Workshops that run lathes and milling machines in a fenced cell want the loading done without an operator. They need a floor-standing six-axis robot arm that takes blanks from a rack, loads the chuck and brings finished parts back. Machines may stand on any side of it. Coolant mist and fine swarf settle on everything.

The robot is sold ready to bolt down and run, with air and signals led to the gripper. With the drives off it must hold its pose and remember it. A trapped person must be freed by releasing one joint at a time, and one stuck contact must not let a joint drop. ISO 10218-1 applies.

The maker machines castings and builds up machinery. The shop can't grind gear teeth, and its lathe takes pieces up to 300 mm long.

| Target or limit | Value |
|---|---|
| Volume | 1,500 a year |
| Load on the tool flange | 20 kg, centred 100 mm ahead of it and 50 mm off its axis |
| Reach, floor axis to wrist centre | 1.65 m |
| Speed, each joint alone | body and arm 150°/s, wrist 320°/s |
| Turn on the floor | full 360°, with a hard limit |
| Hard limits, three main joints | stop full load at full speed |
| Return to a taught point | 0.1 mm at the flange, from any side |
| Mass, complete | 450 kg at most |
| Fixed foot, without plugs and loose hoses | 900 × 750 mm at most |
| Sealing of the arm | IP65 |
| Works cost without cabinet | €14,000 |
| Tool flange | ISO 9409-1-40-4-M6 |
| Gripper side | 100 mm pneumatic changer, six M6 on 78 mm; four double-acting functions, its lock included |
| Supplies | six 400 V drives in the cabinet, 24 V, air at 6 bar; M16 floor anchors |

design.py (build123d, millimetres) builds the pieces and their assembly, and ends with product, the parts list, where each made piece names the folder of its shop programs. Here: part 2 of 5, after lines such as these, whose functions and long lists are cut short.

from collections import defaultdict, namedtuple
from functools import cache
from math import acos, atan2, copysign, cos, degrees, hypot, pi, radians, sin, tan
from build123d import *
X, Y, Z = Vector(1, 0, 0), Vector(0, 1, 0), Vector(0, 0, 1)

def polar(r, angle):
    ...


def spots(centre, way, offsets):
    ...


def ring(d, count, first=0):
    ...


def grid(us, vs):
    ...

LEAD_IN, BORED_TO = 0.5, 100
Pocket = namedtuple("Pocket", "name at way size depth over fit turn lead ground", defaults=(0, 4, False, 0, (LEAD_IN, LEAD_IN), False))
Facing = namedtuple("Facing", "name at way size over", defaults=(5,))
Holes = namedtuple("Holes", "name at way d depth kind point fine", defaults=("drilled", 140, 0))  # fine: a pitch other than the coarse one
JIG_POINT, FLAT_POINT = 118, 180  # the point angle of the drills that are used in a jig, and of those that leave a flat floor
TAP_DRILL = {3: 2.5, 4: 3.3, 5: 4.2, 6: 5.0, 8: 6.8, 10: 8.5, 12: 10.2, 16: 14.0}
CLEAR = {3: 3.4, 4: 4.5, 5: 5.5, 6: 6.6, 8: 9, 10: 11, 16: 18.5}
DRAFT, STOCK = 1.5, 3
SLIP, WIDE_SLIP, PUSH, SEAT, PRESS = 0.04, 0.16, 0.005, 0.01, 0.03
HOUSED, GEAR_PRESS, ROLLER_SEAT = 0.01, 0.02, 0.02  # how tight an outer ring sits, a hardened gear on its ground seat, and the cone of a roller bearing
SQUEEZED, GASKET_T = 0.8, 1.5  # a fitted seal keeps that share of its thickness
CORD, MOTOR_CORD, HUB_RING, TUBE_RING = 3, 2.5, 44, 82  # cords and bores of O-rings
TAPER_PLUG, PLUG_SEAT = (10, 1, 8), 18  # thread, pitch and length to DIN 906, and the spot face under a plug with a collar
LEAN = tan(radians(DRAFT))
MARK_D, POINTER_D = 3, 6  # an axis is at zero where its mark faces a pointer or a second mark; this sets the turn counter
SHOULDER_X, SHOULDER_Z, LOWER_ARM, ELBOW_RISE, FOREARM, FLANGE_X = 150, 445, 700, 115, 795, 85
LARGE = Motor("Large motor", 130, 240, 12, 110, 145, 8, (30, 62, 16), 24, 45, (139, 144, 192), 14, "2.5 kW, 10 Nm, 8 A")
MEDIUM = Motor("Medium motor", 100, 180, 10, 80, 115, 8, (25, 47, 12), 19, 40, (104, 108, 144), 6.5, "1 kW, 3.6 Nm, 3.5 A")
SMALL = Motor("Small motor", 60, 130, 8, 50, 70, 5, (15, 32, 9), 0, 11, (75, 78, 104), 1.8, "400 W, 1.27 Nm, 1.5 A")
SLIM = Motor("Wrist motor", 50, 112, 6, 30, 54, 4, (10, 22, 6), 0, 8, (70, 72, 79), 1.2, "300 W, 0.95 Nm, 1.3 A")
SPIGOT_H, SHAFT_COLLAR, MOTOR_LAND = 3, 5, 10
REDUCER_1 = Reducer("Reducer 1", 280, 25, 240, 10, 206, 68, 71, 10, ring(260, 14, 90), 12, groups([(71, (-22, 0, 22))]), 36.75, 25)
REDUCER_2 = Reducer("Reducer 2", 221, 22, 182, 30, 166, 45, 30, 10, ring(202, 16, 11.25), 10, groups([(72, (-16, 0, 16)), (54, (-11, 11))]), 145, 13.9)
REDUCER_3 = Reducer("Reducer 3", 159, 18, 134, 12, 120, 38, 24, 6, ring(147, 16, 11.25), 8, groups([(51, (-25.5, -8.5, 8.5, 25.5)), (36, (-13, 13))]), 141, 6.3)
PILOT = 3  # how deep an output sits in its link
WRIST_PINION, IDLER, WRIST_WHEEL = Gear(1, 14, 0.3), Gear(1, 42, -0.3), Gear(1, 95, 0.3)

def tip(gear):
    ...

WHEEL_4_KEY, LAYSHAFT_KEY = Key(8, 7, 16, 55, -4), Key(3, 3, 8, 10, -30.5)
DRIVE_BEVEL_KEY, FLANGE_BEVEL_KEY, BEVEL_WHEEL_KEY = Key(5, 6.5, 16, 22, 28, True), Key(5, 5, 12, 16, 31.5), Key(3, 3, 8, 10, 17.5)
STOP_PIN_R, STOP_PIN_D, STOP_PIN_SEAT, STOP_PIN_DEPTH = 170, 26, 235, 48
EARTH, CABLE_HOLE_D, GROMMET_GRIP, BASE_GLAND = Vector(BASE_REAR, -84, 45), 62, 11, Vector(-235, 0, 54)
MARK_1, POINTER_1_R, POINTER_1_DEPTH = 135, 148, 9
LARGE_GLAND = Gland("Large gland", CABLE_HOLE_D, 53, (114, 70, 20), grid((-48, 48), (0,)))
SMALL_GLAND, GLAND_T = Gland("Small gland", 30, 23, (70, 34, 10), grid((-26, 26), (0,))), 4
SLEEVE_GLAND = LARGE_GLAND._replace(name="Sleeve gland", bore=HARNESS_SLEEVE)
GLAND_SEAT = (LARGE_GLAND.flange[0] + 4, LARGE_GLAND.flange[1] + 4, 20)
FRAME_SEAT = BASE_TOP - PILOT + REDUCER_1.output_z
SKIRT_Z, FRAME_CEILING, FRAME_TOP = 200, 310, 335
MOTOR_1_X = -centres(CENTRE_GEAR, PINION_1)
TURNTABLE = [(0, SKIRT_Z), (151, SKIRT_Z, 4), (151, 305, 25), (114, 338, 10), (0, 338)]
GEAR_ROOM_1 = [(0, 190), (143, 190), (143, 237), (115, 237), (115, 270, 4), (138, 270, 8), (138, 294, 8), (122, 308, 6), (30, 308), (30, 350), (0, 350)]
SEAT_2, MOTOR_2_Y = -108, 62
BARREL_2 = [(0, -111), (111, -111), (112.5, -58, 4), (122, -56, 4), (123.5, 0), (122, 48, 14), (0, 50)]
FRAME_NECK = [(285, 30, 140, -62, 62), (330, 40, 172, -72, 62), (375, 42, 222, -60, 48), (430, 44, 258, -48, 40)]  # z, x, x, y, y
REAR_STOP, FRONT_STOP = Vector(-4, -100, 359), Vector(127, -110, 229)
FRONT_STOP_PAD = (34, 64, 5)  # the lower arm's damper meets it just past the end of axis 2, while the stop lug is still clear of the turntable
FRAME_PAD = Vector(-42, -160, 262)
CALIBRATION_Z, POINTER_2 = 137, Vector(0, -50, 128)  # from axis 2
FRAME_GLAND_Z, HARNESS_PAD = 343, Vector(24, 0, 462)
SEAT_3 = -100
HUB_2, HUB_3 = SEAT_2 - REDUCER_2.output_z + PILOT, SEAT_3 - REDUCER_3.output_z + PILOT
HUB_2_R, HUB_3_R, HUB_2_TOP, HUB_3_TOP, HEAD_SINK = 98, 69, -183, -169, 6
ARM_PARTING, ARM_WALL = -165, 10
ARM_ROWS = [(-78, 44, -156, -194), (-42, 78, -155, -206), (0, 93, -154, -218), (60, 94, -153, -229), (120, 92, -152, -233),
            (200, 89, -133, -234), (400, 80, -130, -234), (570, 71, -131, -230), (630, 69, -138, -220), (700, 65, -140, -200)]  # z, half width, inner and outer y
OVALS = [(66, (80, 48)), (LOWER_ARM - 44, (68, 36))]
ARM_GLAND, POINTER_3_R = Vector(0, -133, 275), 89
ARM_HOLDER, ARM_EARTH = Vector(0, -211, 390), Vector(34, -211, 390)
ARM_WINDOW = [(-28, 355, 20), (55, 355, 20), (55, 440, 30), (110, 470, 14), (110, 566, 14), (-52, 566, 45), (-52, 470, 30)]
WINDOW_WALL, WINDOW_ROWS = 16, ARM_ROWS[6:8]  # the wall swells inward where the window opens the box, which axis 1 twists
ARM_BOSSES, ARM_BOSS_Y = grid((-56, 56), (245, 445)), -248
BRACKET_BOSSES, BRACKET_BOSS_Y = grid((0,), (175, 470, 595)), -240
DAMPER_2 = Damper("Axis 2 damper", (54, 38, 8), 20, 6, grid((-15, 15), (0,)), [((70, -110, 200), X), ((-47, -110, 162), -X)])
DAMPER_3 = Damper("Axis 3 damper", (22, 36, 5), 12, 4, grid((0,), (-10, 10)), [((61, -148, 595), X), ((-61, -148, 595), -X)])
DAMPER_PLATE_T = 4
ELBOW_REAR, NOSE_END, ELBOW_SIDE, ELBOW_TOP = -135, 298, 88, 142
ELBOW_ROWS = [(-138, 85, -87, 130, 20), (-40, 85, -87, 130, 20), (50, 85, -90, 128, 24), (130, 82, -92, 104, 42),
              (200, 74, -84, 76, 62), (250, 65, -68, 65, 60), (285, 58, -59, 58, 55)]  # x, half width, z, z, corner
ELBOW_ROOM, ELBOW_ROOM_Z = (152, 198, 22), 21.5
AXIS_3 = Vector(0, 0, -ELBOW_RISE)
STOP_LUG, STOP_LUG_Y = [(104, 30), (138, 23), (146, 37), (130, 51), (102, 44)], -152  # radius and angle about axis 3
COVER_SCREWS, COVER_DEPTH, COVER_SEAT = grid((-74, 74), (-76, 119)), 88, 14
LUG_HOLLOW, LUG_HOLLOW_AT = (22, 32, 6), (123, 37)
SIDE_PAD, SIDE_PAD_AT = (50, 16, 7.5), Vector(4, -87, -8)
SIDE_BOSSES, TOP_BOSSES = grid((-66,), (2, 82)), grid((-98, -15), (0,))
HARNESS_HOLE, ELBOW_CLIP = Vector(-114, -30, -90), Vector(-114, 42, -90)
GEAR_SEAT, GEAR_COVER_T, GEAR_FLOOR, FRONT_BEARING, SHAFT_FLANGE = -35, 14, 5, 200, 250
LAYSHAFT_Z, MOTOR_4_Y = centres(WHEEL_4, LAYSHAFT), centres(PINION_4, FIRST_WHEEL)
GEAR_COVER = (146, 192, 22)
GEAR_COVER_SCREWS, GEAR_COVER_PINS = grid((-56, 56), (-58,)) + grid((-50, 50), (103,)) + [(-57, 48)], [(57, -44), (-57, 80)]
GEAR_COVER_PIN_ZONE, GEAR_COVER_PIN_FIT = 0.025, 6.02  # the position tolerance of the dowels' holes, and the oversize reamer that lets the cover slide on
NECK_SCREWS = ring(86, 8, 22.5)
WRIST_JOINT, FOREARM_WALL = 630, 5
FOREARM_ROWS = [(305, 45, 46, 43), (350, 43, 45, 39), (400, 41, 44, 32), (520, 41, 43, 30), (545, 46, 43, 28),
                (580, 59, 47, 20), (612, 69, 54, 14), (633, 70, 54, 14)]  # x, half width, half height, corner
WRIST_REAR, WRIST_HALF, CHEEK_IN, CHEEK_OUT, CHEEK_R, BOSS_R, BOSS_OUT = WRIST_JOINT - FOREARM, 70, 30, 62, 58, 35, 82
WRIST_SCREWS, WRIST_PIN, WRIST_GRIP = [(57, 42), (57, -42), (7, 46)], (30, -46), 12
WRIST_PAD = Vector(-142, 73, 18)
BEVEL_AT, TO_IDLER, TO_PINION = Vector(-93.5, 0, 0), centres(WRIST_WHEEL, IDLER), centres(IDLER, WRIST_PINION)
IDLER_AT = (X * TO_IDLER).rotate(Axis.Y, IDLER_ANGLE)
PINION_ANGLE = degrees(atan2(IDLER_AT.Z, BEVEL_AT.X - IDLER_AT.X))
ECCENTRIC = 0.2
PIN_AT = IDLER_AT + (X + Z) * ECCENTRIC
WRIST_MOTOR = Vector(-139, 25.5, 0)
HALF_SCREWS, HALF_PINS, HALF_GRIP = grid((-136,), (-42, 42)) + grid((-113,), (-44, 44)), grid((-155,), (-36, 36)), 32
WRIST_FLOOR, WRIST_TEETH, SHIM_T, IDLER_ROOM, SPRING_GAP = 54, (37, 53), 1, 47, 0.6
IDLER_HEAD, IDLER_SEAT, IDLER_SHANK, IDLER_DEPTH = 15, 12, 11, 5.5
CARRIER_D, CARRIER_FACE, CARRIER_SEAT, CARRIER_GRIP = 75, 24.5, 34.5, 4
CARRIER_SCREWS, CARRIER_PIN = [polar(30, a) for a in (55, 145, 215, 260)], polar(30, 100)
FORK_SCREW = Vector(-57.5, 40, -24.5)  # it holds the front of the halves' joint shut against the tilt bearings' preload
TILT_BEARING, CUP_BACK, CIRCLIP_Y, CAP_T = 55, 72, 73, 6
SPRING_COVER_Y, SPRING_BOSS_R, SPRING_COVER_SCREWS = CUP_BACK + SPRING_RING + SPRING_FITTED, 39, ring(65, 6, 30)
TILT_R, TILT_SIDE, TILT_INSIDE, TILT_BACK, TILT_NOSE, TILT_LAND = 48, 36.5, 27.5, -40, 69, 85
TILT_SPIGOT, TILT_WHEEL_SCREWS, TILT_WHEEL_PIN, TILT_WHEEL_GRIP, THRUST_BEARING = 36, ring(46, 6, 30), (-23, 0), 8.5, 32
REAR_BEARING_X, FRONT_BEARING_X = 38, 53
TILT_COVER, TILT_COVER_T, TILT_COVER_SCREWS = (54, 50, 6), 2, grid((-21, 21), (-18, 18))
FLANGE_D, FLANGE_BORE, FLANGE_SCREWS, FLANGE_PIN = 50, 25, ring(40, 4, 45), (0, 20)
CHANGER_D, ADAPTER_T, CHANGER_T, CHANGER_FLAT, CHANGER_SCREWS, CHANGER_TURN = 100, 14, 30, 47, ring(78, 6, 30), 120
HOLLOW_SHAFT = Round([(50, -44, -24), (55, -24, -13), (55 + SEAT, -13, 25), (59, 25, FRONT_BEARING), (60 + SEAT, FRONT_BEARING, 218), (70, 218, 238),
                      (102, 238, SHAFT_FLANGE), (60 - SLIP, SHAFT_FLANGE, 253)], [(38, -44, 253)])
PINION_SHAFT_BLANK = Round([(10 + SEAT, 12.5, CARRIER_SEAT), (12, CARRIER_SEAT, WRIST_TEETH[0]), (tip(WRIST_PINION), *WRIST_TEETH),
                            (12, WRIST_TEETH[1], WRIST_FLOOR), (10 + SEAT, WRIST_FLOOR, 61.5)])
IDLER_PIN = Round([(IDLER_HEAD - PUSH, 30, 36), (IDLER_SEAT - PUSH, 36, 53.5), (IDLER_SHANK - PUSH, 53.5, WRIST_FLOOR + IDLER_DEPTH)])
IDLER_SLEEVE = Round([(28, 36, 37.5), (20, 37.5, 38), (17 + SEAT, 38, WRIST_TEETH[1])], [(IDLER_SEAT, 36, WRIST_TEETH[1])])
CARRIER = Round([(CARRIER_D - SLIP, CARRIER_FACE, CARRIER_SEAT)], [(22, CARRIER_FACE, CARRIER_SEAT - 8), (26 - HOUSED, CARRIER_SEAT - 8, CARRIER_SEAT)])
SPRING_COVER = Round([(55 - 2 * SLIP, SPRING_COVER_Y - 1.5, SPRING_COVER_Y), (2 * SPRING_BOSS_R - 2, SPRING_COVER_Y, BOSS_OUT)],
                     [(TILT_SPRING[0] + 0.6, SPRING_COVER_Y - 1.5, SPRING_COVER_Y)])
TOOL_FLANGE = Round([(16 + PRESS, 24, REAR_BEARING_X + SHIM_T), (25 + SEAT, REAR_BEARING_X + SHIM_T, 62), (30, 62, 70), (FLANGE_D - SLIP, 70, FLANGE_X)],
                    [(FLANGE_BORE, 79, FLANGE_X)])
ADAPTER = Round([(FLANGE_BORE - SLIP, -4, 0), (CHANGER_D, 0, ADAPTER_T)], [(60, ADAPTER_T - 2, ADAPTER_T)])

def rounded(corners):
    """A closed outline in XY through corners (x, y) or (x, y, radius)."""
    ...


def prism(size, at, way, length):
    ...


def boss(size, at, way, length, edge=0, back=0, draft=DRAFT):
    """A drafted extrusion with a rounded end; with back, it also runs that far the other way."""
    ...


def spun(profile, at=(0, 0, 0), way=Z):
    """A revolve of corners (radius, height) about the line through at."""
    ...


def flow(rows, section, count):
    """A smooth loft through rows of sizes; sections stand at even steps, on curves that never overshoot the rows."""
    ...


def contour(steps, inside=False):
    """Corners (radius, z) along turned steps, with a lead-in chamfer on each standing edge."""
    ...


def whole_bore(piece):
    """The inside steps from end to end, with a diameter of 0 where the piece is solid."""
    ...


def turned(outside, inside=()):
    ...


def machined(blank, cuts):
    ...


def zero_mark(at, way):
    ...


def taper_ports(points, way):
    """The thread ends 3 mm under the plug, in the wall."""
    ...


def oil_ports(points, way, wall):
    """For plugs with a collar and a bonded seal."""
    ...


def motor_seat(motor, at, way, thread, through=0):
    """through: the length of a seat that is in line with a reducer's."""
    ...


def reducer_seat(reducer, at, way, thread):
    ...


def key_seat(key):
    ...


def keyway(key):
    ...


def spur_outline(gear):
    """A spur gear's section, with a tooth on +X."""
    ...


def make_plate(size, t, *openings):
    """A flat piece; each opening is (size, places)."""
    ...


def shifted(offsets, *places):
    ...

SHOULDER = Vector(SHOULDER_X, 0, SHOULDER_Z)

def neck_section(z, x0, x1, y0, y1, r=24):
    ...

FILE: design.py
@cache
def frame_skin():
    with BuildPart() as skin:
        add(spun(TURNTABLE).rotate(Axis.Z, 170))
        add(spun(BARREL_2, SHOULDER, Y))
        add(flow(FRAME_NECK, neck_section, 6))
        add(boss((140, 62, 10), (MOTOR_1_X, 0, FRAME_TOP - 27), Y, 70, 6, back=70))  # pad of motor 1
        add(boss((142, 142, 20), SHOULDER + Y * 30, Y, MOTOR_2_Y + STOCK - 30))  # pad of motor 2
        fillet(skin.edges(Select.NEW), 3)
        add(boss((66, 76, 8), (STOP_PIN_R - 9, 0, STOP_PIN_SEAT + 35), Y, 26, 5, back=26))  # lug of the stop pin
        fillet(skin.edges(Select.NEW), 3)
        add(boss((46, 34, 6), SHOULDER + Vector(-12, 0, CALIBRATION_Z - 15), Y, 50, 4, back=22))  # calibration lug
        fillet(skin.edges(Select.NEW), 3)
        add(boss((52, 50, 6), REAR_STOP + Vector(0, 26, -25), -Y, 52, 4))
        fillet(skin.edges(Select.NEW), 5)
        add(boss(FRONT_STOP_PAD, (FRONT_STOP.X, -10, FRONT_STOP.Z + 12), -Y, 118, 3).rotate(Axis(FRONT_STOP, Y), -25))
        fillet(skin.edges(Select.NEW), 3)
        add(boss((90, 50, 22), (FRAME_PAD.X, -100, FRAME_PAD.Z + 8), -Y, -FRAME_PAD.Y - 98, 6))
        fillet(skin.edges(Select.NEW), 5)
        add(boss((42, 24, 5), SHOULDER + Vector(-12, -15, 114), -Y, 39, 2))  # step of the calibration lug
        add(boss((18, 24, 6), SHOULDER + Z * (POINTER_2.Z - 5), -Y, -POINTER_2.Y, 2))  # boss of the pointer
        add(boss((26, 56, 4), HARNESS_PAD + X * 13, Y, 14, 2, back=14))
        add([boss(20, (0, u, FRAME_GLAND_Z - 8), Z, 8) for u, _ in LARGE_GLAND.screws])
    return skin.part


@cache
def frame_room():
    with BuildPart() as room:
        add(spun(GEAR_ROOM_1))
        seat, land = LARGE.spigot / 2, MOTOR_2_Y - MOTOR_LAND
        add(spun([(0, -125), (87, -125), (87, -70), (104, -50, 8), (104, 32, 10), (seat + 4, 34, 4), (seat + 4, land, 2), (seat - STOCK, land), (seat - STOCK, 80), (0, 80)], SHOULDER, Y))
        add(prism([(62, 326, 8), (150, 326, 12), (205, 385, 8), (62, 400, 8)], (0, -42, 0), Y, 68))
    return room.part


FRAME_PLUGS = [(FRAME_PAD + Vector(-20, 0, 18), -Y), (SHOULDER + Vector(0, 47, 86), Y), (SHOULDER + Vector(0, 47, -86), Y)]
FRAME_CLIP = FRAME_PAD + Vector(24, 0, 12)
FRAME_CUTS = [
    Pocket("reducer face", [(0, 0, FRAME_SEAT)], -Z, REDUCER_1.flange_d + 3),
    *reducer_seat(REDUCER_1, (0, 0, FRAME_SEAT), -Z, 18),
    Pocket("ceiling", [(0, 0, FRAME_CEILING)], -Z, 190),
    Pocket("bearing seat", [(0, 0, FRAME_CEILING)], -Z, 100 - HOUSED, 10, 1, True),
    Pocket("relief", [(0, 0, FRAME_CEILING + 10)], -Z, 92, 2, 1),
    Pocket("stop pin face", [(STOP_PIN_R, 0, STOP_PIN_SEAT)], -Z, STOP_PIN_D + 4),
    Holes("stop pin", [(STOP_PIN_R, 0, STOP_PIN_SEAT)], -Z, STOP_PIN_D, STOP_PIN_DEPTH, "reamed"),
    Facing("calibration face", [SHOULDER + Vector(-12, 14, CALIBRATION_Z)], Z, (50, 80, 1)),
    Pocket("motor face", [(MOTOR_1_X + 8, 0, FRAME_TOP)], Z, (166, 144, 10), 0, 6),
    *motor_seat(LARGE, (MOTOR_1_X, 0, FRAME_TOP), Z, 15),
    Pocket("pinion way", [(MOTOR_1_X, 0, FRAME_TOP - SPIGOT_H)], Z, 58, 56, 1),
    Pocket("seal seat", [(0, 0, FRAME_CEILING + 12)], -Z, 80, 9, 1, True),
    Pocket("tube way", [(0, 0, FRAME_CEILING + 21)], -Z, 69, 9, 1),
    Pocket("reducer face", [SHOULDER + Y * SEAT_2], -Y, 226),
    *reducer_seat(REDUCER_2, SHOULDER + Y * SEAT_2, -Y, 21),
    Facing("side pad", [FRAME_PAD + Z * 8], -Y, (100, 60, 1)),
    Holes("clip screw", [FRAME_CLIP], -Y, 8, 14, "tapped"),
    Holes("oil plug", [FRAME_PLUGS[0][0]], -Y, 10, 12, "tapped"),
    Holes("oil way", [FRAME_PLUGS[0][0]], -Y, TAP_DRILL[10], 41),
    Facing("motor face", [SHOULDER + Y * MOTOR_2_Y], Y, (146, 146, 1)),
    *motor_seat(LARGE, SHOULDER + Y * MOTOR_2_Y, Y, 15, MOTOR_LAND),
    Pocket("plug seats", [p for p, _ in FRAME_PLUGS[1:]], Y, PLUG_SEAT, 0, 12),
    Holes("oil plugs", [p for p, _ in FRAME_PLUGS[1:]], Y, 10, 18, "tapped"),
]
# Oil filler and vent of axis 1; the mill holds the frame by them and by a third plugged hole
FRAME_FILLERS = Holes("filler holes", spots((0, 0, TURNTABLE[-1][1]), Z, grid((-46,), (-83, 83)) + [(36, 88)]), Z, 8, 34)
FRAME_JIG_HOLES = [
    taper_ports(FRAME_FILLERS.at, Z),
    Holes("gland screws", [(0, u, FRAME_GLAND_Z) for u, _ in LARGE_GLAND.screws], Z, 6, 12, "tapped"),
    Holes("holder screw", [HARNESS_PAD], -X, 6, 12, "tapped"),
    Holes("calibration holes", spots(SHOULDER + Vector(-12, 30, CALIBRATION_Z), Z, grid((-12, 12), (0,))), Z, 5, 10, "tapped"),
    Holes("pointer", [SHOULDER + POINTER_2], -Y, POINTER_D, 22, "reamed", JIG_POINT),
    zero_mark((*polar(TURNTABLE[1][0], MARK_1), SKIRT_Z + 7), Vector(polar(1, MARK_1))),
]


def make_frame():
    return machined(frame_skin() - frame_room(), [*FRAME_CUTS, FRAME_FILLERS, *FRAME_JIG_HOLES])


# ---------------------------------------------------------------- lower arm

def arm_section(z, half, inner, outer, wall=0):
    """A box with broad chamfers on its outer face, widest at the parting."""
    half, inner, outer, bevel = half - wall, inner - wall, outer + wall, 15 - 0.5 * wall
    side = [(half - LEAN * (inner - ARM_PARTING), inner, 6), (half, ARM_PARTING), (half - LEAN * (ARM_PARTING - outer), outer + bevel, 5), (half - bevel - 2, outer, 5)]
    if wall:
        del side[1]
    return Plane.XY.offset(z) * rounded(side + [(-c[0], *c[1:]) for c in side[::-1]])


@cache
def lower_arm_skin():
    with BuildPart() as skin:
        add(flow(ARM_ROWS, arm_section, 22))
        for side in (-1, 1):  # open pockets over the outer screw groups
            shoulder = [(30, -120, 4), (30, -6, 16), (130, 22, 4), (130, -120, 4)]
            elbow = [(4, 730, 4), (22, 686, 10), (52, 684, 14), (90, 730, 4)]
            for corners, floor in ((shoulder, HUB_2_TOP), (elbow, HUB_3_TOP)):
                add(boss([(side * x, z, r) for x, z, r in corners], (0, -240, 0), Y, 241 + floor, draft=2), mode=Mode.SUBTRACT)
        add([boss((200, 40, 4), (0, -240, z), Y, 110, draft=2) for z in (ARM_ROWS[0][0] - 15, ARM_ROWS[-1][0] + 15)], mode=Mode.SUBTRACT)
        for z, r, face, top in ((0, HUB_2_R, HUB_2, HUB_2_TOP), (LOWER_ARM, HUB_3_R, HUB_3, HUB_3_TOP)):
            add(spun([(0, face + STOCK), (r - 1, face + STOCK), (r, ARM_PARTING), (r - 0.5, top, 3), (0, top)], (0, 0, z), Y).rotate(Axis((0, 0, z), Y), 90))
        add(boss(50, (0, ARM_PARTING, LOWER_ARM), -Y, 40, 3, draft=3))
        fillet(skin.edges(Select.NEW), 3)
        add(boss((149, 92, 10), (11, -160, 182), Y, 80, 5))  # stop lug
        fillet(skin.edges(Select.NEW), 5)
        add([boss(24, p, -Y, -ARM_BOSS_Y - 222, draft=6) for p in spots((0, -224, 0), Y, ARM_BOSSES)])
        fillet(skin.edges(Select.NEW), 5)
        add([boss(30, p, -Y, -BRACKET_BOSS_Y - 218, draft=6) for p in spots((0, -220, 0), Y, BRACKET_BOSSES)])
        fillet(skin.edges(Select.NEW), 5)
        add(boss((145, 46, 5), (0, ARM_PARTING, DAMPER_3.at[0][0][2]), Y, 30, 2, back=6))  # damper pads
        fillet(skin.edges(Select.NEW), 3)
        rib = [Plane.XY.offset(z) * rounded([(x - 8, -138), (x - 6, top, 2), (x + 6, top, 2), (x + 8, -138)]) for z, x, top in ((222, 72, -108), (385, 66, -131))]
        add(Solid.make_loft(rib))
    return skin.part


@cache
def lower_arm_room():
    with BuildPart() as room:
        rows = [(36, *ARM_ROWS[3][1:3], -225), *ARM_ROWS[3:-1], (676, 66, -139, -207)]
        add(flow([(*row, WINDOW_WALL if row in WINDOW_ROWS else ARM_WALL) for row in rows], arm_section, 16))
        add(prism(2 * HUB_2_R - 12, (0, HUB_2_TOP, 0), Y, 60), mode=Mode.SUBTRACT)
        add(prism(2 * HUB_3_R - 6, (0, HUB_3_TOP, LOWER_ARM), Y, 60), mode=Mode.SUBTRACT)
        for (z, size), floor in zip(OVALS, (HUB_2_TOP, HUB_3_TOP)):
            add(prism(size, (0, floor - 8, z), -Y, 70))
        add(prism(CABLE_HOLE_D, ARM_GLAND - Y * 27, Y, 45))
        add(boss(ARM_WINDOW, (0, -115, 0), -Y, -115 - ARM_PARTING, 10))
        add([boss(size, at - Y * 16, Y, 18, draft=6) for size, at in (((28, 54, 8), ARM_HOLDER), (22, ARM_EARTH))], mode=Mode.SUBTRACT)
        add([prism((44, 52, 8), Vector(at) - way * 11, way, 20) for at, way in DAMPER_3.at], mode=Mode.SUBTRACT)
    return room.part


HUB_2_SCREWS = spots((0, HUB_2_TOP + HEAD_SINK, 0), Y, REDUCER_2.holes)
HUB_3_SCREWS = spots((0, HUB_3_TOP + HEAD_SINK, LOWER_ARM), Y, [(-u, -v) for u, v in REDUCER_3.holes])
HUB_FLOORS = [Vector(0, HUB_2 - PILOT, 0), Vector(0, HUB_3 - PILOT, LOWER_ARM)]
ARM_PLUG, POINTER_3 = Vector(0, -192, LOWER_ARM), Vector(0, -135, LOWER_ARM - POINTER_3_R)
LOWER_ARM_CUTS = [
    Pocket("shoulder hub face", [(0, HUB_2, 0)], Y, 2 * HUB_2_R + 6),
    Pocket("shoulder pilot", [(0, HUB_2, 0)], Y, REDUCER_2.output_d, PILOT, 1, True),
    Pocket("gate", [(0, ARM_PARTING - 2, -HUB_2_R - 8)], Y, (56, 20, 9), 0, 22),
    Pocket("elbow hub face", [(0, HUB_3, LOWER_ARM)], Y, 2 * HUB_3_R + 6),
    Pocket("elbow pilot", [(0, HUB_3, LOWER_ARM)], Y, REDUCER_3.output_d, PILOT, 1, True),
    Pocket("O-ring seats", HUB_FLOORS, Y, HUB_RING + 2 * CORD, SQUEEZED * CORD, 1),
    Holes("shoulder screws", [(p.X, HUB_2 - PILOT, p.Z) for p in HUB_2_SCREWS], Y, CLEAR[10], 31),
    Holes("elbow screws", [(p.X, HUB_3 - PILOT, p.Z) for p in HUB_3_SCREWS], Y, CLEAR[8], 32),
    Holes("oil way", [(0, HUB_3 - PILOT, LOWER_ARM)], Y, 8.5, 42),
    Pocket("gland seat", [ARM_GLAND], Y, GLAND_SEAT),
    Holes("gland screws", spots(ARM_GLAND, Y, SLEEVE_GLAND.screws), Y, 6, 13, "tapped"),
    Pocket("holder seat", [ARM_HOLDER], Y, (32, 58, 9)),
    Pocket("earth seat", [ARM_EARTH], Y, 24),
    Holes("holder and earth screws", [ARM_HOLDER, ARM_EARTH], Y, 6, 12, "tapped"),
    Pocket("shoulder head seats", HUB_2_SCREWS, -Y, 18, 0, 60),
    Pocket("elbow head seats", HUB_3_SCREWS, -Y, 14, 0, 60),
    Pocket("plug seat", [ARM_PLUG], -Y, 16, 0, 16),
    Holes("oil plug", [ARM_PLUG], -Y, 10, 12, "tapped"),
    Pocket("equipment bosses", spots((0, ARM_BOSS_Y, 0), Y, ARM_BOSSES), -Y, 26),
    Pocket("bracket bosses", spots((0, BRACKET_BOSS_Y, 0), Y, BRACKET_BOSSES), -Y, 32),
    Holes("equipment holes", spots((0, ARM_BOSS_Y, 0), Y, ARM_BOSSES), -Y, 8, 14, "tapped"),
    Holes("bracket screws", spots((0, BRACKET_BOSS_Y, 0), Y, BRACKET_BOSSES), -Y, 8, 20, "tapped"),
    *[cut for damper in (DAMPER_2, DAMPER_3) for at, way in damper.at for cut in (
        Pocket("damper seat", [at], way, (damper.size[0] + 8, damper.size[1] + 6, 7), 0, 48),
        Holes("damper screws", spots(at, way, damper.screws), way, damper.screw, 14, "tapped"))],
]
ARM_JIG_HOLES = [Holes("pointer", [POINTER_3], Y, POINTER_D, 16, "reamed", JIG_POINT), zero_mark((0, -80, 146), Y)]


def make_lower_arm():
    return machined(lower_arm_skin() - lower_arm_room(), LOWER_ARM_CUTS + ARM_JIG_HOLES)


def damper_plate(damper):
    return damper.size, DAMPER_PLATE_T, (CLEAR[damper.screw], damper.screws)


def make_damper(damper):
    """90 Shore A, vulcanised onto its steel plate. The screws clamp the plate, at the foot of holes in the rubber."""
    with BuildPart() as pad:
        add(boss(damper.size, (0, 0, 0), Z, damper.t, 1.5, draft=3))
        add([boss(2 * damper.screw + 2, p, -Z, damper.t) for p in spots((0, 0, damper.t), Z, damper.screws)], mode=Mode.SUBTRACT)
    return pad.part


# ---------------------------------------------------------------- elbow

def elbow_section(x, half, z0, z1, r):
    ridge = half * LEAN
    return Plane.YZ.offset(x) * rounded([(0, z0 - ridge), (half, z0, r), (half, z1, r), (0, z1 + ridge), (-half, z1, r), (-half, z0, r)])


@cache
def elbow_skin():
    with BuildPart() as skin:
        add(flow(ELBOW_ROWS, elbow_section, 16))
        add(spun([(0, 268), (58, 268), (62.5, 278, 6), (60, NOSE_END + STOCK), (0, NOSE_END + STOCK)], way=X).rotate(Axis.X, -70))
        fillet(skin.edges(Select.NEW), 8)
        add(spun([(0, SEAT_3 - STOCK), (83, SEAT_3 - STOCK), (84, -92, 6), (92, -84, 6), (94, 0), (92, 82, 12), (72, 83), (71, ELBOW_SIDE + STOCK), (0, ELBOW_SIDE + STOCK)],
                 AXIS_3, Y).rotate(Axis(AXIS_3, Y), 90))
        fillet(skin.edges(Select.NEW), 5)
        lug = [(*polar(r, a), 5) for r, a in STOP_LUG]
        add(boss(lug, AXIS_3 - Y * 60, -Y, -STOP_LUG_Y - 60, 2, draft=1))
        fillet(skin.edges(Select.NEW), 5)
        hollow = boss(LUG_HOLLOW, AXIS_3 + Vector(LUG_HOLLOW_AT[0], STOP_LUG_Y - 1, 0), Y, 22, 3, draft=4)
        add(hollow.rotate(Axis(AXIS_3, -Y), LUG_HOLLOW_AT[1]), mode=Mode.SUBTRACT)
        add([boss(26, p, -Y, ELBOW_SIDE - 78, draft=6) for p in spots((0, -80, 0), Y, SIDE_BOSSES)])
        fillet(skin.edges(Select.NEW), 3)
        add([spun([(0, 0), (15, 0), (13, ELBOW_TOP - 123), (0, ELBOW_TOP - 122)], p) for p in spots((0, 0, 125), Z, TOP_BOSSES)])
        add(prism((36, 136, 8), (HARNESS_HOLE.X, 0, HARNESS_HOLE.Z), Z, 6))  # pad of the gland
        add(boss(SIDE_PAD, SIDE_PAD_AT + Y * 5, -Y, 5, 1, draft=6))
    return skin.part


@cache
def elbow_room():
    with BuildPart() as room:
        add(prism(ELBOW_ROOM, (ELBOW_REAR - 15, 0, ELBOW_ROOM_Z), X, GEAR_SEAT - STOCK - ELBOW_REAR + 15))
        for d, y, z in ((130, 0, 0), (86, 0, LAYSHAFT_Z), (26, MOTOR_4_Y, LAYSHAFT_Z)):
            add(prism(d, (GEAR_SEAT - 10, y, z), X, GEAR_FLOOR - STOCK - GEAR_SEAT + 10))
        add(spun([(0, 0), (39, 0), (39, 195), (44, 203), (44, 232), (50, 232), (50, NOSE_END + 15), (0, NOSE_END + 15)], way=X))
        add(flow([(32, 76, -74, 119, 16), (130, 73, -76, 94, 34), (190, 66, -74, 70, 50)], elbow_section, 5))
        add(prism(160, AXIS_3 - Y * 72, Y, 138) & prism((200, 120, 1), AXIS_3 + Vector(0, -80, -35), Y, 160))
        seat, land = MEDIUM.spigot / 2, ELBOW_SIDE - MOTOR_LAND
        add(spun([(0, -115), (seat + 3, -115), (seat + 3, land, 2), (seat - STOCK, land), (seat - STOCK, 105), (0, 105)], AXIS_3, Y))
        add(prism(SMALL_GLAND.hole, HARNESS_HOLE - Z * 4, Z, 20))
    return room.part


# Filler of axis 4 and vent of axis 3, and the drains of axes 3 and 4
ELBOW_PLUGS, ELBOW_DRAINS = [Vector(60, 83, 40), AXIS_3 + Vector(60, ELBOW_SIDE, 16)], [AXIS_3 + Vector(0, 30, -91), Vector(130, 15, -91)]
ELBOW_CUTS = [
    Pocket("reducer face", [AXIS_3 + Y * SEAT_3], -Y, 172),
    *reducer_seat(REDUCER_3, AXIS_3 + Y * SEAT_3, -Y, 14),
    Pocket("side bosses", spots((0, -ELBOW_SIDE, 0), Y, SIDE_BOSSES), -Y, 30),
    Holes("equipment holes", spots((0, -ELBOW_SIDE, 0), Y, SIDE_BOSSES), -Y, 8, 15, "tapped"),
    Facing("motor face", [AXIS_3 + Y * ELBOW_SIDE], Y, (150, 150, 1)),
    *motor_seat(MEDIUM, AXIS_3 + Y * ELBOW_SIDE, Y, 14, MOTOR_LAND),
    *oil_ports(ELBOW_PLUGS[:1], Y, 12),
    Holes("vent", ELBOW_PLUGS[1:], Y, 10, 26, "tapped"),
    Facing("cover face", [(ELBOW_REAR, 0, ELBOW_ROOM_Z)], -X, (180, 232, 1)),
    Holes("cover screws", spots((ELBOW_REAR, 0, 0), X, COVER_SCREWS), -X, 5, 13, "tapped"),
    Pocket("gear cover seat", [(GEAR_SEAT, 0, ELBOW_ROOM_Z)], -X, (GEAR_COVER[0] + 2, GEAR_COVER[1] + 2, GEAR_COVER[2])),
    Pocket("gear room floor", [(GEAR_FLOOR, 0, 0)], -X, 126),
    Pocket("layshaft floor", [(GEAR_FLOOR, 0, LAYSHAFT_Z)], -X, 36),
    Pocket("rear bearing seat", [(GEAR_FLOOR, 0, 0)], -X, 90 - HOUSED, 18, 1, True),
    Pocket("layshaft bearing seat", [(GEAR_FLOOR, 0, LAYSHAFT_Z)], -X, 26 - HOUSED, 8, 1, True),
    Pocket("relief", [(GEAR_FLOOR + 8, 0, LAYSHAFT_Z)], -X, 20, 1, 1),
    Holes("gear cover screws", spots((GEAR_SEAT, 0, 0), X, GEAR_COVER_SCREWS), -X, 6, 13, "tapped"),
    Holes("gear cover pins", spots((GEAR_SEAT, 0, 0), X, GEAR_COVER_PINS), -X, 6, 8, "reamed"),
    Facing("nose", [(NOSE_END, 0, 0)], X, (130, 130, 1)),
    Pocket("neck way", [(NOSE_END, 0, 0)], X, 106, NOSE_END - 229, 1),
    Pocket("front bearing seat", [(229, 0, 0)], X, 95 - HOUSED, 229 - FRONT_BEARING, 1, True),
    Pocket("top bosses", spots((0, 0, ELBOW_TOP), Z, TOP_BOSSES), Z, 32),
    Holes("equipment holes", spots((0, 0, ELBOW_TOP), Z, TOP_BOSSES), Z, 8, 15, "tapped"),
    *[cut for at in ELBOW_DRAINS for cut in oil_ports([at], -Z, 18)],
]
ELBOW_JIG_HOLES = [
    Holes("oil way", [(GEAR_FLOOR, 0, -56)], -X, TAP_DRILL[10], 29),
    Holes("gland screws", [HARNESS_HOLE + Y * u for u, _ in SMALL_GLAND.screws], -Z, 6, 15, "tapped"),
    Holes("clip screw", [ELBOW_CLIP], -Z, 8, 15, "tapped"),
    zero_mark(AXIS_3 + Vector(0, -87, -POINTER_3_R), Vector(0, -1, -1).normalized()), zero_mark((NOSE_END - 4, 0, 60.7), Z),
]


def make_elbow_housing():
    return machined(elbow_skin() - elbow_room(), ELBOW_CUTS + ELBOW_JIG_HOLES)


COVER_RIM = (2 * ELBOW_ROWS[0][1], ELBOW_ROWS[0][3] - ELBOW_ROWS[0][2], ELBOW_ROWS[0][4])
COVER_HOLES = shifted(COVER_SCREWS, (0, -ELBOW_ROOM_Z))
COVER_NOTCHES = [(u + copysign(8, u), v + copysign(8, v)) for u, v in COVER_HOLES]
ELBOW_GASKET = (COVER_RIM, GASKET_T, (ELBOW_ROOM, [(0, 0)]), (CLEAR[5], COVER_HOLES))


@cache
def cover_skin():
    with BuildPart() as skin:
        add(boss(COVER_RIM, (0, 0, -STOCK), Z, COVER_DEPTH + STOCK, 14, draft=3))
        add([boss((36, 36, 10), (*p, COVER_DEPTH + 2), -Z, COVER_DEPTH - COVER_SEAT) for p in COVER_NOTCHES], mode=Mode.SUBTRACT)
    return skin.part


@cache
def cover_room():
    with BuildPart() as room:
        w, h, r = COVER_RIM
        add(boss((w - 10, h - 10, r - 5), (0, 0, -4), Z, COVER_DEPTH - 1, 9, draft=3))
        add([boss((46, 46, 15), (*p, COVER_DEPTH + 2), -Z, COVER_DEPTH + 7) for p in COVER_NOTCHES], mode=Mode.SUBTRACT)
    return room.part


COVER_CUTS = [
    Facing("gasket face", [(0, 0, 0)], -Z, (180, 228, 1)),
    Holes("screw holes", spots((0, 0, 0), Z, COVER_HOLES), -Z, CLEAR[5], COVER_SEAT + 1),
    Pocket("head seats", spots((0, 0, COVER_SEAT), Z, COVER_NOTCHES), Z, (30, 30, 7)),
]


def make_elbow_cover():
    return machined(cover_skin() - cover_room(), COVER_CUTS)


GEAR_COVER_BACK = GEAR_SEAT - GEAR_COVER_T
MOTOR_4 = Vector(GEAR_COVER_BACK, MOTOR_4_Y, LAYSHAFT_Z)
GEAR_COVER_CUTS = [
    Pocket("seal seat", [(GEAR_SEAT, 0, 0)], X, 65, 8, 1, True),
    Pocket("shaft way", [(GEAR_SEAT - 8, 0, 0)], X, 54, 7, 1),
    Pocket("layshaft bearing seat", [(GEAR_SEAT, 0, LAYSHAFT_Z)], X, 26 - HOUSED, 8, 1, True),
    Pocket("relief", [(GEAR_SEAT - 8, 0, LAYSHAFT_Z)], X, 20, 1, 1),
    Holes("screw holes", spots((GEAR_SEAT, 0, 0), X, GEAR_COVER_SCREWS), X, CLEAR[6], GEAR_COVER_T + 1),
    Holes("pins", spots((GEAR_SEAT, 0, 0), X, GEAR_COVER_PINS), X, GEAR_COVER_PIN_FIT, 9, "reamed"),
    *motor_seat(SMALL, MOTOR_4, -X, 10),
    Pocket("pinion way", [MOTOR_4 + X * SPIGOT_H], -X, 18, GEAR_COVER_T - 2, 1),
]


def make_gear_cover():
    return machined(prism(GEAR_COVER, (GEAR_SEAT, 0, ELBOW_ROOM_Z), -X, GEAR_COVER_T), GEAR_COVER_CUTS)


# ---------------------------------------------------------------- forearm

def forearm_section(x, half, high, r, wall=0):
    half, high, r = half - wall * 1.1, high - wall, r - wall
    lean = high * LEAN * 0.7
    return Plane.YZ.offset(x) * rounded([(half, 0), (half - lean, high, r), (lean - half, high, r), (-half, 0), (lean - half, -high, r), (half - lean, -high, r)])


def both_halves(offsets):
    return offsets + [(-u, -v) for u, v in offsets]


@cache
def forearm_skin():
    with BuildPart() as skin:
        add(flow(FOREARM_ROWS, forearm_section, 24))
        add(spun([(0, SHAFT_FLANGE - STOCK), (50.5, SHAFT_FLANGE - STOCK), (50.5, NOSE_END + 2), (58, NOSE_END + 3, 2), (57, 312, 3), (48, 316, 10), (38, 345), (0, 345)],
                 way=X).rotate(Axis.X, -90))
        fillet(skin.edges(Select.NEW), 8)
    return skin.part

@cache
def forearm_room():
    with BuildPart() as room:
        rows = [*FOREARM_ROWS[:5], (580, 58, 39, 14), (598, 60, 36, 12), (645, 60, 36, 12)]
        add(flow(rows, lambda *row: forearm_section(*row, FOREARM_WALL), 24))
        add(spun([(0, SHAFT_FLANGE - 15), (26, SHAFT_FLANGE - 15), (26, 272, 6), (42, 284, 6), (42, 308, 3), (0, 310)], way=X).rotate(Axis.X, -90))
    return room.part


FOREARM_SCREWS = spots((WRIST_JOINT - WRIST_GRIP, 0, 0), X, both_halves(WRIST_SCREWS))
FOREARM_CUTS = [
    Facing("neck", [(SHAFT_FLANGE, 0, 0)], -X, (110, 110, 1)),
    Pocket("shaft pilot", [(SHAFT_FLANGE, 0, 0)], -X, 60, 4, 1, True),
    Holes("shaft screws", spots((SHAFT_FLANGE, 0, 0), X, NECK_SCREWS), -X, 8, 16, "tapped"),
    Facing("wrist face", [(WRIST_JOINT, 0, 0)], X, (150, 120, 1)),
    Pocket("motor way", [(WRIST_JOINT, 0, 0)], X, (104, 55, 7), 55, 1),
    Holes("wrist screws", [p + X * WRIST_GRIP for p in FOREARM_SCREWS], X, CLEAR[6], WRIST_GRIP + 1),
    Holes("wrist pins", spots((WRIST_JOINT, 0, 0), X, both_halves([WRIST_PIN])), X, 6, 8, "reamed"),
    *[Pocket("screw pocket", [p - X * 24 - way * 5.5], way, (48, 24, 5), 0, 20) for p in FOREARM_SCREWS for way in [Z if p.Z > 0 else -Z]],
]
FOREARM_MARK = zero_mark((NOSE_END + 8, 0, 57.4), Z)


def make_forearm():
    return machined(forearm_skin() - forearm_room(), [*FOREARM_CUTS, FOREARM_MARK])


# The forearm's journals are a piece of their own, as the lathe takes 300
SHAFT_CUTS = [Holes("flange holes", spots((0, 0, SHAFT_FLANGE), Z, NECK_SCREWS), Z, CLEAR[8], 13), key_seat(WHEEL_4_KEY)]


def make_hollow_shaft():
    return machined(turned(*HOLLOW_SHAFT), SHAFT_CUTS)


# ---------------------------------------------------------------- wrist

FORK_GAP = [(70, -70), (70, 70), (-138, 70), (-55, 33, 10), (-40, 10), (-40, -10), (-55, -33, 10), (-138, -70)]


def wrist_section(x, out, high, bevel):
    top = [(out, high - 1.4 * bevel, 6), (out - bevel, high, 6), (-STOCK, high + out * LEAN)]
    return Plane.YZ.offset(x) * rounded([(y, -z, *r) for y, z, *r in top[::-1]] + top)


@cache
def wrist_skin(boss_r=BOSS_R, boss_out=BOSS_OUT):
    with BuildPart() as skin:
        add(flow([(WRIST_REAR - STOCK, WRIST_HALF, 54, 6), (-100, 68.5, 53, 7), (0, CHEEK_OUT - 2, 52, 12)], wrist_section, 5))
        add(spun([(0, -STOCK), (CHEEK_R + 1, -STOCK), (CHEEK_R - 1, CHEEK_OUT, 5), (boss_r + 1, CHEEK_OUT + 3, 3), (boss_r - 1, boss_out + 2), (0, boss_out + 2)], way=Y))
        fillet(skin.edges(Select.NEW), 8)
        rib = [Plane.YZ.offset(x) * rounded([(58, -w), (top, -w / 4, 1), (top, w / 4, 1), (58, w)]) for x, top, w in ((-125, 68, 9), (-25, 80, 27))]
        add(Solid.make_loft(rib))
    return skin.part


@cache
def wrist_room():
    with BuildPart() as room:
        add(prism(FORK_GAP, (0, -10, 0), Y, CHEEK_IN + 10))
        add(prism(2 * TILT_R + 6, (0, -10, 0), Y, CHEEK_IN + 10))
        add(prism(92, (0, 0, 0), Y, WRIST_FLOOR - 2))
        add(prism(CARRIER_D - 2 * STOCK, BEVEL_AT - Y * 10, Y, CARRIER_SEAT + 8))
        middle = (BEVEL_AT + IDLER_AT) / 2  # the idler goes in at the pinion's place, and slides along this slot under the cheek
        slot = prism((IDLER_ROOM + TO_PINION, IDLER_ROOM, 23), middle + Y * 32, Y, WRIST_FLOOR - 31).rotate(Axis(middle, Y), PINION_ANGLE)
        add([slot & prism(CARRIER_D + 2, BEVEL_AT, Y, 40), slot & prism(200, middle + Y * (WRIST_TEETH[0] - 1.5), Y, 40)])
        add(prism(28, IDLER_AT.normalized() * 47 + Y * (WRIST_TEETH[0] - 1.5), Y, WRIST_FLOOR - WRIST_TEETH[0] - 0.5))  # where idler and wheel mesh
        add([prism(d, at + Y * (WRIST_FLOOR - 2), Y, 5) for d, at in ((17, PIN_AT), (34, BEVEL_AT))], mode=Mode.SUBTRACT)
        add(prism((62, 46, 8), (WRIST_REAR - 10, 17, 0), X, WRIST_MOTOR.X - WRIST_REAR + 7))
    return room.part


def under_carrier(offsets, y):
    return spots(BEVEL_AT + Y * y, Y, [(u, -v) for u, v in offsets])


WRIST_CUTS = [
    Facing("split face", [(-105, 0, 0)], -Y, (140, 124, 1)),
    Pocket("gear room", [BEVEL_AT], -Y, CARRIER_D, CARRIER_SEAT, 1, True),
    Pocket("pinion pad", [BEVEL_AT + Y * WRIST_FLOOR], -Y, 36),
    Pocket("idler pad", [PIN_AT + Y * WRIST_FLOOR], -Y, 18),
    Pocket("pinion bearing seat", [BEVEL_AT + Y * WRIST_FLOOR], -Y, 26 + HOUSED, 8 + SPRING_GAP, 1, True),
    Holes("carrier screws", under_carrier(CARRIER_SCREWS, CARRIER_SEAT), -Y, 5, 9.5, "tapped"),
    Holes("carrier pin", under_carrier([CARRIER_PIN], CARRIER_SEAT), -Y, 6, 8, "reamed"),
    Holes("idler pin", [PIN_AT + Y * WRIST_FLOOR], -Y, IDLER_SHANK, IDLER_DEPTH + 0.5, "reamed", FLAT_POINT),
    Pocket("wheel room", [(0, CHEEK_IN, 0)], -Y, tip(WRIST_WHEEL) + 1, WRIST_FLOOR - CHEEK_IN, 1),
    Pocket("seal seat", [(0, CHEEK_IN, 0)], -Y, 100, 6, 1, True),
    Holes("dowels", spots((0, 0, 0), Y, HALF_PINS), -Y, 6, 8.5, "reamed"),
]
WRIST_REAR_CUTS = [
    Facing("forearm face", [(WRIST_REAR, 36, 0)], -X, (84, 124, 1)),
    Pocket("motor room", [(WRIST_REAR, 20, 0)], -X, (64, 53, 5), WRIST_MOTOR.X - WRIST_REAR, 1),
    *motor_seat(SLIM, WRIST_MOTOR, -X, 8),
    Pocket("pinion way", [WRIST_MOTOR + X * SPIGOT_H], -X, 17, 11, 1),
    Holes("forearm screws", spots((WRIST_REAR, 0, 0), X, WRIST_SCREWS), -X, 6, 15, "tapped"),
    Holes("forearm pin", spots((WRIST_REAR, 0, 0), X, [WRIST_PIN]), -X, 6, 9, "reamed"),
]
# Both halves and the tilt body share one oil room: it is filled on the left, drained under the right half, and vented in the tilt cover
WRIST_PLUG, WRIST_DRAIN = Vector(-76, 63, 26), BEVEL_AT + Vector(-8.5, 16, 50)
CHEEK_MARK = zero_mark((CHEEK_R, CHEEK_IN + 4, 0), X)
RIGHT_HALF_CUTS = [
    *WRIST_CUTS,
    Holes("joining screws", spots((0, 0, 0), Y, HALF_SCREWS), -Y, 6, 15, "tapped"),
    Holes("fork screw", [(FORK_SCREW.X, 0, -FORK_SCREW.Z)], -Y, 5, 12, "tapped"),
    Facing("boss", [(0, BOSS_OUT, 0)], Y, (76, 76, 1)),
    Pocket("tilt bearing seat", [(0, BOSS_OUT, 0)], Y, 55 - PRESS, BOSS_OUT - WRIST_FLOOR + 1, 1, True),
    Pocket("circlip groove", [(0, CIRCLIP_Y + 2, 0)], Y, 58, 2.15, 0),
    *WRIST_REAR_CUTS,
    *oil_ports([WRIST_DRAIN], Z, 19),
]
LEFT_HALF_CUTS = [
    *WRIST_CUTS,
    Facing("cover face", [(0, SPRING_COVER_Y, 0)], Y, (110, 90, 1), 8),
    Pocket("tilt bearing seat", [(0, SPRING_COVER_Y, 0)], Y, 55 - HOUSED, SPRING_COVER_Y - WRIST_FLOOR + 1, 1, True),
    Holes("cover screws", spots(Y * SPRING_COVER_Y, Y, SPRING_COVER_SCREWS), Y, 4, 13, "tapped"),
    Holes("fork screw", [(FORK_SCREW.X, 0, FORK_SCREW.Z)], -Y, CLEAR[5], FORK_SCREW.Y + 1),
    Pocket("head seat", [FORK_SCREW], Y, 10, 0, 34),
    Holes("joining screws", spots((0, 0, 0), Y, HALF_SCREWS), -Y, CLEAR[6], HALF_GRIP + 1),
    Pocket("head seats", spots((0, HALF_GRIP, 0), Y, HALF_SCREWS), Y, 11, 0, 44),
    Pocket("holder pad", [WRIST_PAD], Y, 40),
    Holes("holder screw", [WRIST_PAD], Y, 6, 12, "tapped"),
    Pocket("plug seat", [WRIST_PLUG], Y, 16, 0, 6),
    Holes("oil plug", [WRIST_PLUG], Y, 10, 14, "tapped"),
    *WRIST_REAR_CUTS,
]
SPRING_COVER_HOLES = Holes("screw holes", spots(Z * BOSS_OUT, Z, SPRING_COVER_SCREWS), Z, CLEAR[4], BOSS_OUT - SPRING_COVER_Y + 1)


@cache
def left_wrist_skin():
    return wrist_skin(SPRING_BOSS_R + 1, SPRING_COVER_Y + 1) + boss(34, WRIST_PAD - Y * 10, Y, 12, draft=6)


def make_right_wrist_half():
    return machined(wrist_skin() - wrist_room(), RIGHT_HALF_CUTS)


def make_left_wrist_half():
    return machined(left_wrist_skin() - wrist_room(), [*LEFT_HALF_CUTS, CHEEK_MARK])


def make_spring_cover():
    return machined(turned(*SPRING_COVER), [SPRING_COVER_HOLES])


@cache
def tilt_skin():
    with BuildPart() as skin:
        side = [(TILT_R, CHEEK_IN - 1), (TILT_LAND / 2 + 2, TILT_SIDE + 2), (0, TILT_SIDE + 3.5)]
        add(spun(side + [(r, -y) for r, y in side[::-1]], way=Y).rotate(Axis.Y, 180))
        add(spun([(0, 0), (28, 0), (27, TILT_NOSE + 2, 2), (0, TILT_NOSE + 3)], way=X))
    return skin.part


@cache
def tilt_room():
    with BuildPart() as room:
        add(spun([(0, -60), (15.5, -60), (15.5, 8), (28.5, 18), (28.5, 29), (22.5, 35), (15.5, 35), (15.5, 85), (0, 85)], way=X))
        add(spun([(0, -55), (14.5, -55), (14.5, STOCK - TILT_INSIDE), (30, STOCK - TILT_INSIDE), (30, 55), (0, 55)], way=Y).rotate(Axis.Y, 90))
    return room.part


TILT_CUTS = [
    Pocket("gear room", [Y * TILT_SIDE], Y, 66, TILT_SIDE + TILT_INSIDE, 1),
    Pocket("bevel bearing seat", [Y * TILT_SIDE], Y, 68, TILT_SIDE - TILT_INSIDE + 0.5, 1, True),
    Pocket("wheel seat", [-Y * TILT_SIDE], -Y, TILT_SPIGOT, TILT_SIDE - TILT_INSIDE + 1, 1, True),
    Holes("wheel screws", spots(-Y * TILT_SIDE, Y, TILT_WHEEL_SCREWS), -Y, 5, 11, "tapped"),
    Holes("wheel pin", spots(-Y * TILT_SIDE, Y, [TILT_WHEEL_PIN]), -Y, 6, 10, "reamed"),
    Facing("nose", [(TILT_NOSE, 0, 0)], X, (60, 60, 1)),
    Pocket("shaft way", [(TILT_NOSE, 0, 0)], X, 37, 24, 1),
    Pocket("front bearing seat", [(TILT_NOSE, 0, 0)], X, 42 - HOUSED, TILT_NOSE - FRONT_BEARING_X, 1, True),
    Pocket("cover face", [(TILT_BACK, 0, 0)], -X, (TILT_COVER[0] + 1, 84, 9), 0, 14),
    Pocket("bearing way", [(TILT_BACK, 0, 0)], -X, 44, 17, 1),
    Pocket("rear bearing seat", [(35, 0, 0)], -X, 42 - HOUSED, REAR_BEARING_X + 9 - 35, 1, True),
    Holes("cover screws", spots((TILT_BACK, 0, 0), X, TILT_COVER_SCREWS), -X, 3, 6, "tapped"),
]
TILT_MARK = zero_mark((TILT_NOSE - 6, 27.1, 0), Y)
TILT_COVER_PLATE = (TILT_COVER, TILT_COVER_T, (CLEAR[3], TILT_COVER_SCREWS))
TILT_VENT = Holes("vent", [Z * TILT_COVER_T], Z, 4, TILT_COVER_T + 2, "tapped")
TILT_GASKET = (TILT_COVER, GASKET_T, (44, [(0, 0)]), (CLEAR[3], TILT_COVER_SCREWS))


def make_tilt_cover():
    return machined(make_plate(*TILT_COVER_PLATE), [TILT_VENT])


@cache
def tilt_turned():
    """The casting with its two sides and seal lands turned."""
    with BuildPart() as body:
        add(tilt_skin() - tilt_room())
        land = [(0, TILT_SIDE), (TILT_LAND / 2 - LEAD_IN, TILT_SIDE), (TILT_LAND / 2, TILT_SIDE - LEAD_IN), (TILT_LAND / 2, CHEEK_IN - 1.5), (55, CHEEK_IN - 1.5), (55, 50), (0, 50)]
        add([spun(land, way=way) for way in (Y, -Y)], mode=Mode.SUBTRACT)
    return body.part


def make_tilt_body():
    return machined(tilt_turned(), [*TILT_CUTS, TILT_MARK])


TOOL_FLANGE_CUTS = [
    Holes("tool screws", spots((0, 0, FLANGE_X), Z, FLANGE_SCREWS), Z, 6, 17.5, "tapped"),
    Holes("tool pin", [(*FLANGE_PIN, FLANGE_X)], Z, 6, 8, "reamed"),
    Holes("end screw", [(0, 0, TOOL_FLANGE.outside[0][1])], -Z, 5, 13, "tapped"),
    key_seat(FLANGE_BEVEL_KEY),
]
FLANGE_MARK = zero_mark((FLANGE_D / 2, 0, 74), X)


def make_tool_flange():
    return machined(turned(*TOOL_FLANGE), [*TOOL_FLANGE_CUTS, FLANGE_MARK])


# The carrier holds the pinion's locating bearing and the head of the idler's pin. The pin is turned through the hole of the
# set screw, the sleeve through the windows, which also pass the oil; the set screw then clamps both.
PIN_IN_CARRIER = Vector(PIN_AT.X - BEVEL_AT.X, -PIN_AT.Z)
CARRIER_CUTS = [
    Pocket("pin seat", [PIN_IN_CARRIER + Z * CARRIER_SEAT], Z, IDLER_HEAD, 5, 1, True),
    Holes("dowel", [(*CARRIER_PIN, CARRIER_SEAT)], Z, 6, 11, "reamed"),
    Pocket("head seats", spots(Z * CARRIER_FACE, Z, CARRIER_SCREWS), -Z, 10, CARRIER_SEAT - CARRIER_FACE - CARRIER_GRIP, 1),
    Pocket("way of the motor's pinion", [(-CARRIER_D / 2, 0, CARRIER_FACE)], -Z, (24, 13, 5), 6.5, 1),
    Holes("screw holes", spots(Z * CARRIER_FACE, Z, CARRIER_SCREWS), -Z, CLEAR[5], 11),
    Holes("set screw", [PIN_IN_CARRIER + Z * CARRIER_FACE], -Z, 6, 7, "tapped"),
    Holes("windows", [PIN_IN_CARRIER.rotate(Axis.Z, a) + Z * CARRIER_FACE for a in (-28, 28)], -Z, 8, 11),
]
PIN_SLOT = Pocket("slot", [Z * IDLER_PIN.outside[0][1]], -Z, (8, 2.2, 1), 1.5, 1)
SLEEVE_HOLES = Holes("setting holes", spots(Z * IDLER_SLEEVE.outside[0][1], Z, ring(23.5, 8)), -Z, 2, 2)


def make_bearing_carrier():
    return machined(turned(*CARRIER), CARRIER_CUTS)


def make_idler_pin():
    head, (d, start, end), shank = IDLER_PIN.outside
    with BuildPart() as pin:
        add(turned([head, (shank[0], start, shank[2])]))
        add(prism(d, (ECCENTRIC, 0, start), Z, end - start))
    return machined(pin.part, [PIN_SLOT])


def make_idler_sleeve():
    with BuildPart() as sleeve:
        add(turned(IDLER_SLEEVE.outside))
        with Locations((ECCENTRIC, 0, WRIST_TEETH[1])):
            Hole(IDLER_SEAT / 2)
    return machined(sleeve.part, [SLEEVE_HOLES])


ADAPTER_CUTS = [
    Holes("flange screws", spots((0, 0, ADAPTER_T - 2), Z, FLANGE_SCREWS), Z, CLEAR[6], ADAPTER_T - 1),
    Pocket("head seats", spots((0, 0, ADAPTER_T - 2), Z, FLANGE_SCREWS), Z, 11, 6.5, 1),
    Holes("flange pin", [(*FLANGE_PIN, ADAPTER_T - 2)], Z, 6, ADAPTER_T - 1, "reamed"),
    Holes("changer screws", spots((0, 0, ADAPTER_T), Z, CHANGER_SCREWS), Z, 6, ADAPTER_T + 2, "tapped"),
]


def make_tool_adapter():
    return machined(turned(*ADAPTER), ADAPTER_CUTS)


# ---------------------------------------------------------------- gears

def toothed_step(gear, blank):
    return next(step for step in blank.outside if step[0] == tip(gear))


def make_spur_gear(gear, blank, cuts=(), key=None):
    d, z0, z1 = toothed_step(gear, blank)
    with BuildPart() as wheel:
        extrude(Plane.XY.offset(z0) * spur_outline(gear), z1 - z0, dir=Z)
        core = d - 4.5 * gear.m - 0.04
        add(spun([(0, blank.outside[0][1]), *dict.fromkeys((min(r, core / 2), z) for r, z in contour(blank.outside)), (0, blank.outside[-1][2])]))
        if blank.inside:
            bore = [corner for corner in contour(whole_bore(blank), True) if corner[0]]
            add(spun([(0, blank.inside[0][1]), *bore, (0, blank.inside[-1][2])]), mode=Mode.SUBTRACT)
        if key:
            add(keyway(key), mode=Mode.SUBTRACT)
    return machined(wheel.part, cuts)


SET_SCREW = Vector(3, 0, 7)
TILT_WHEEL_CUTS = [
    Holes("screw holes", spots(Z * WRIST_TEETH[1], Z, TILT_WHEEL_SCREWS), Z, CLEAR[5], 17.5),
    Pocket("head seats", spots(Z * WRIST_TEETH[1], Z, TILT_WHEEL_SCREWS), Z, 10, WRIST_TEETH[1] - TILT_SIDE - TILT_WHEEL_GRIP, 1),
    Holes("pin", [(*TILT_WHEEL_PIN, WRIST_TEETH[1])], Z, 6, 17.5, "reamed"),
]
PINION_SHAFT_CUTS = [key_seat(BEVEL_WHEEL_KEY), Holes("end screw", [Z * PINION_SHAFT_BLANK.outside[0][1]], -Z, 4, 12, "tapped")]
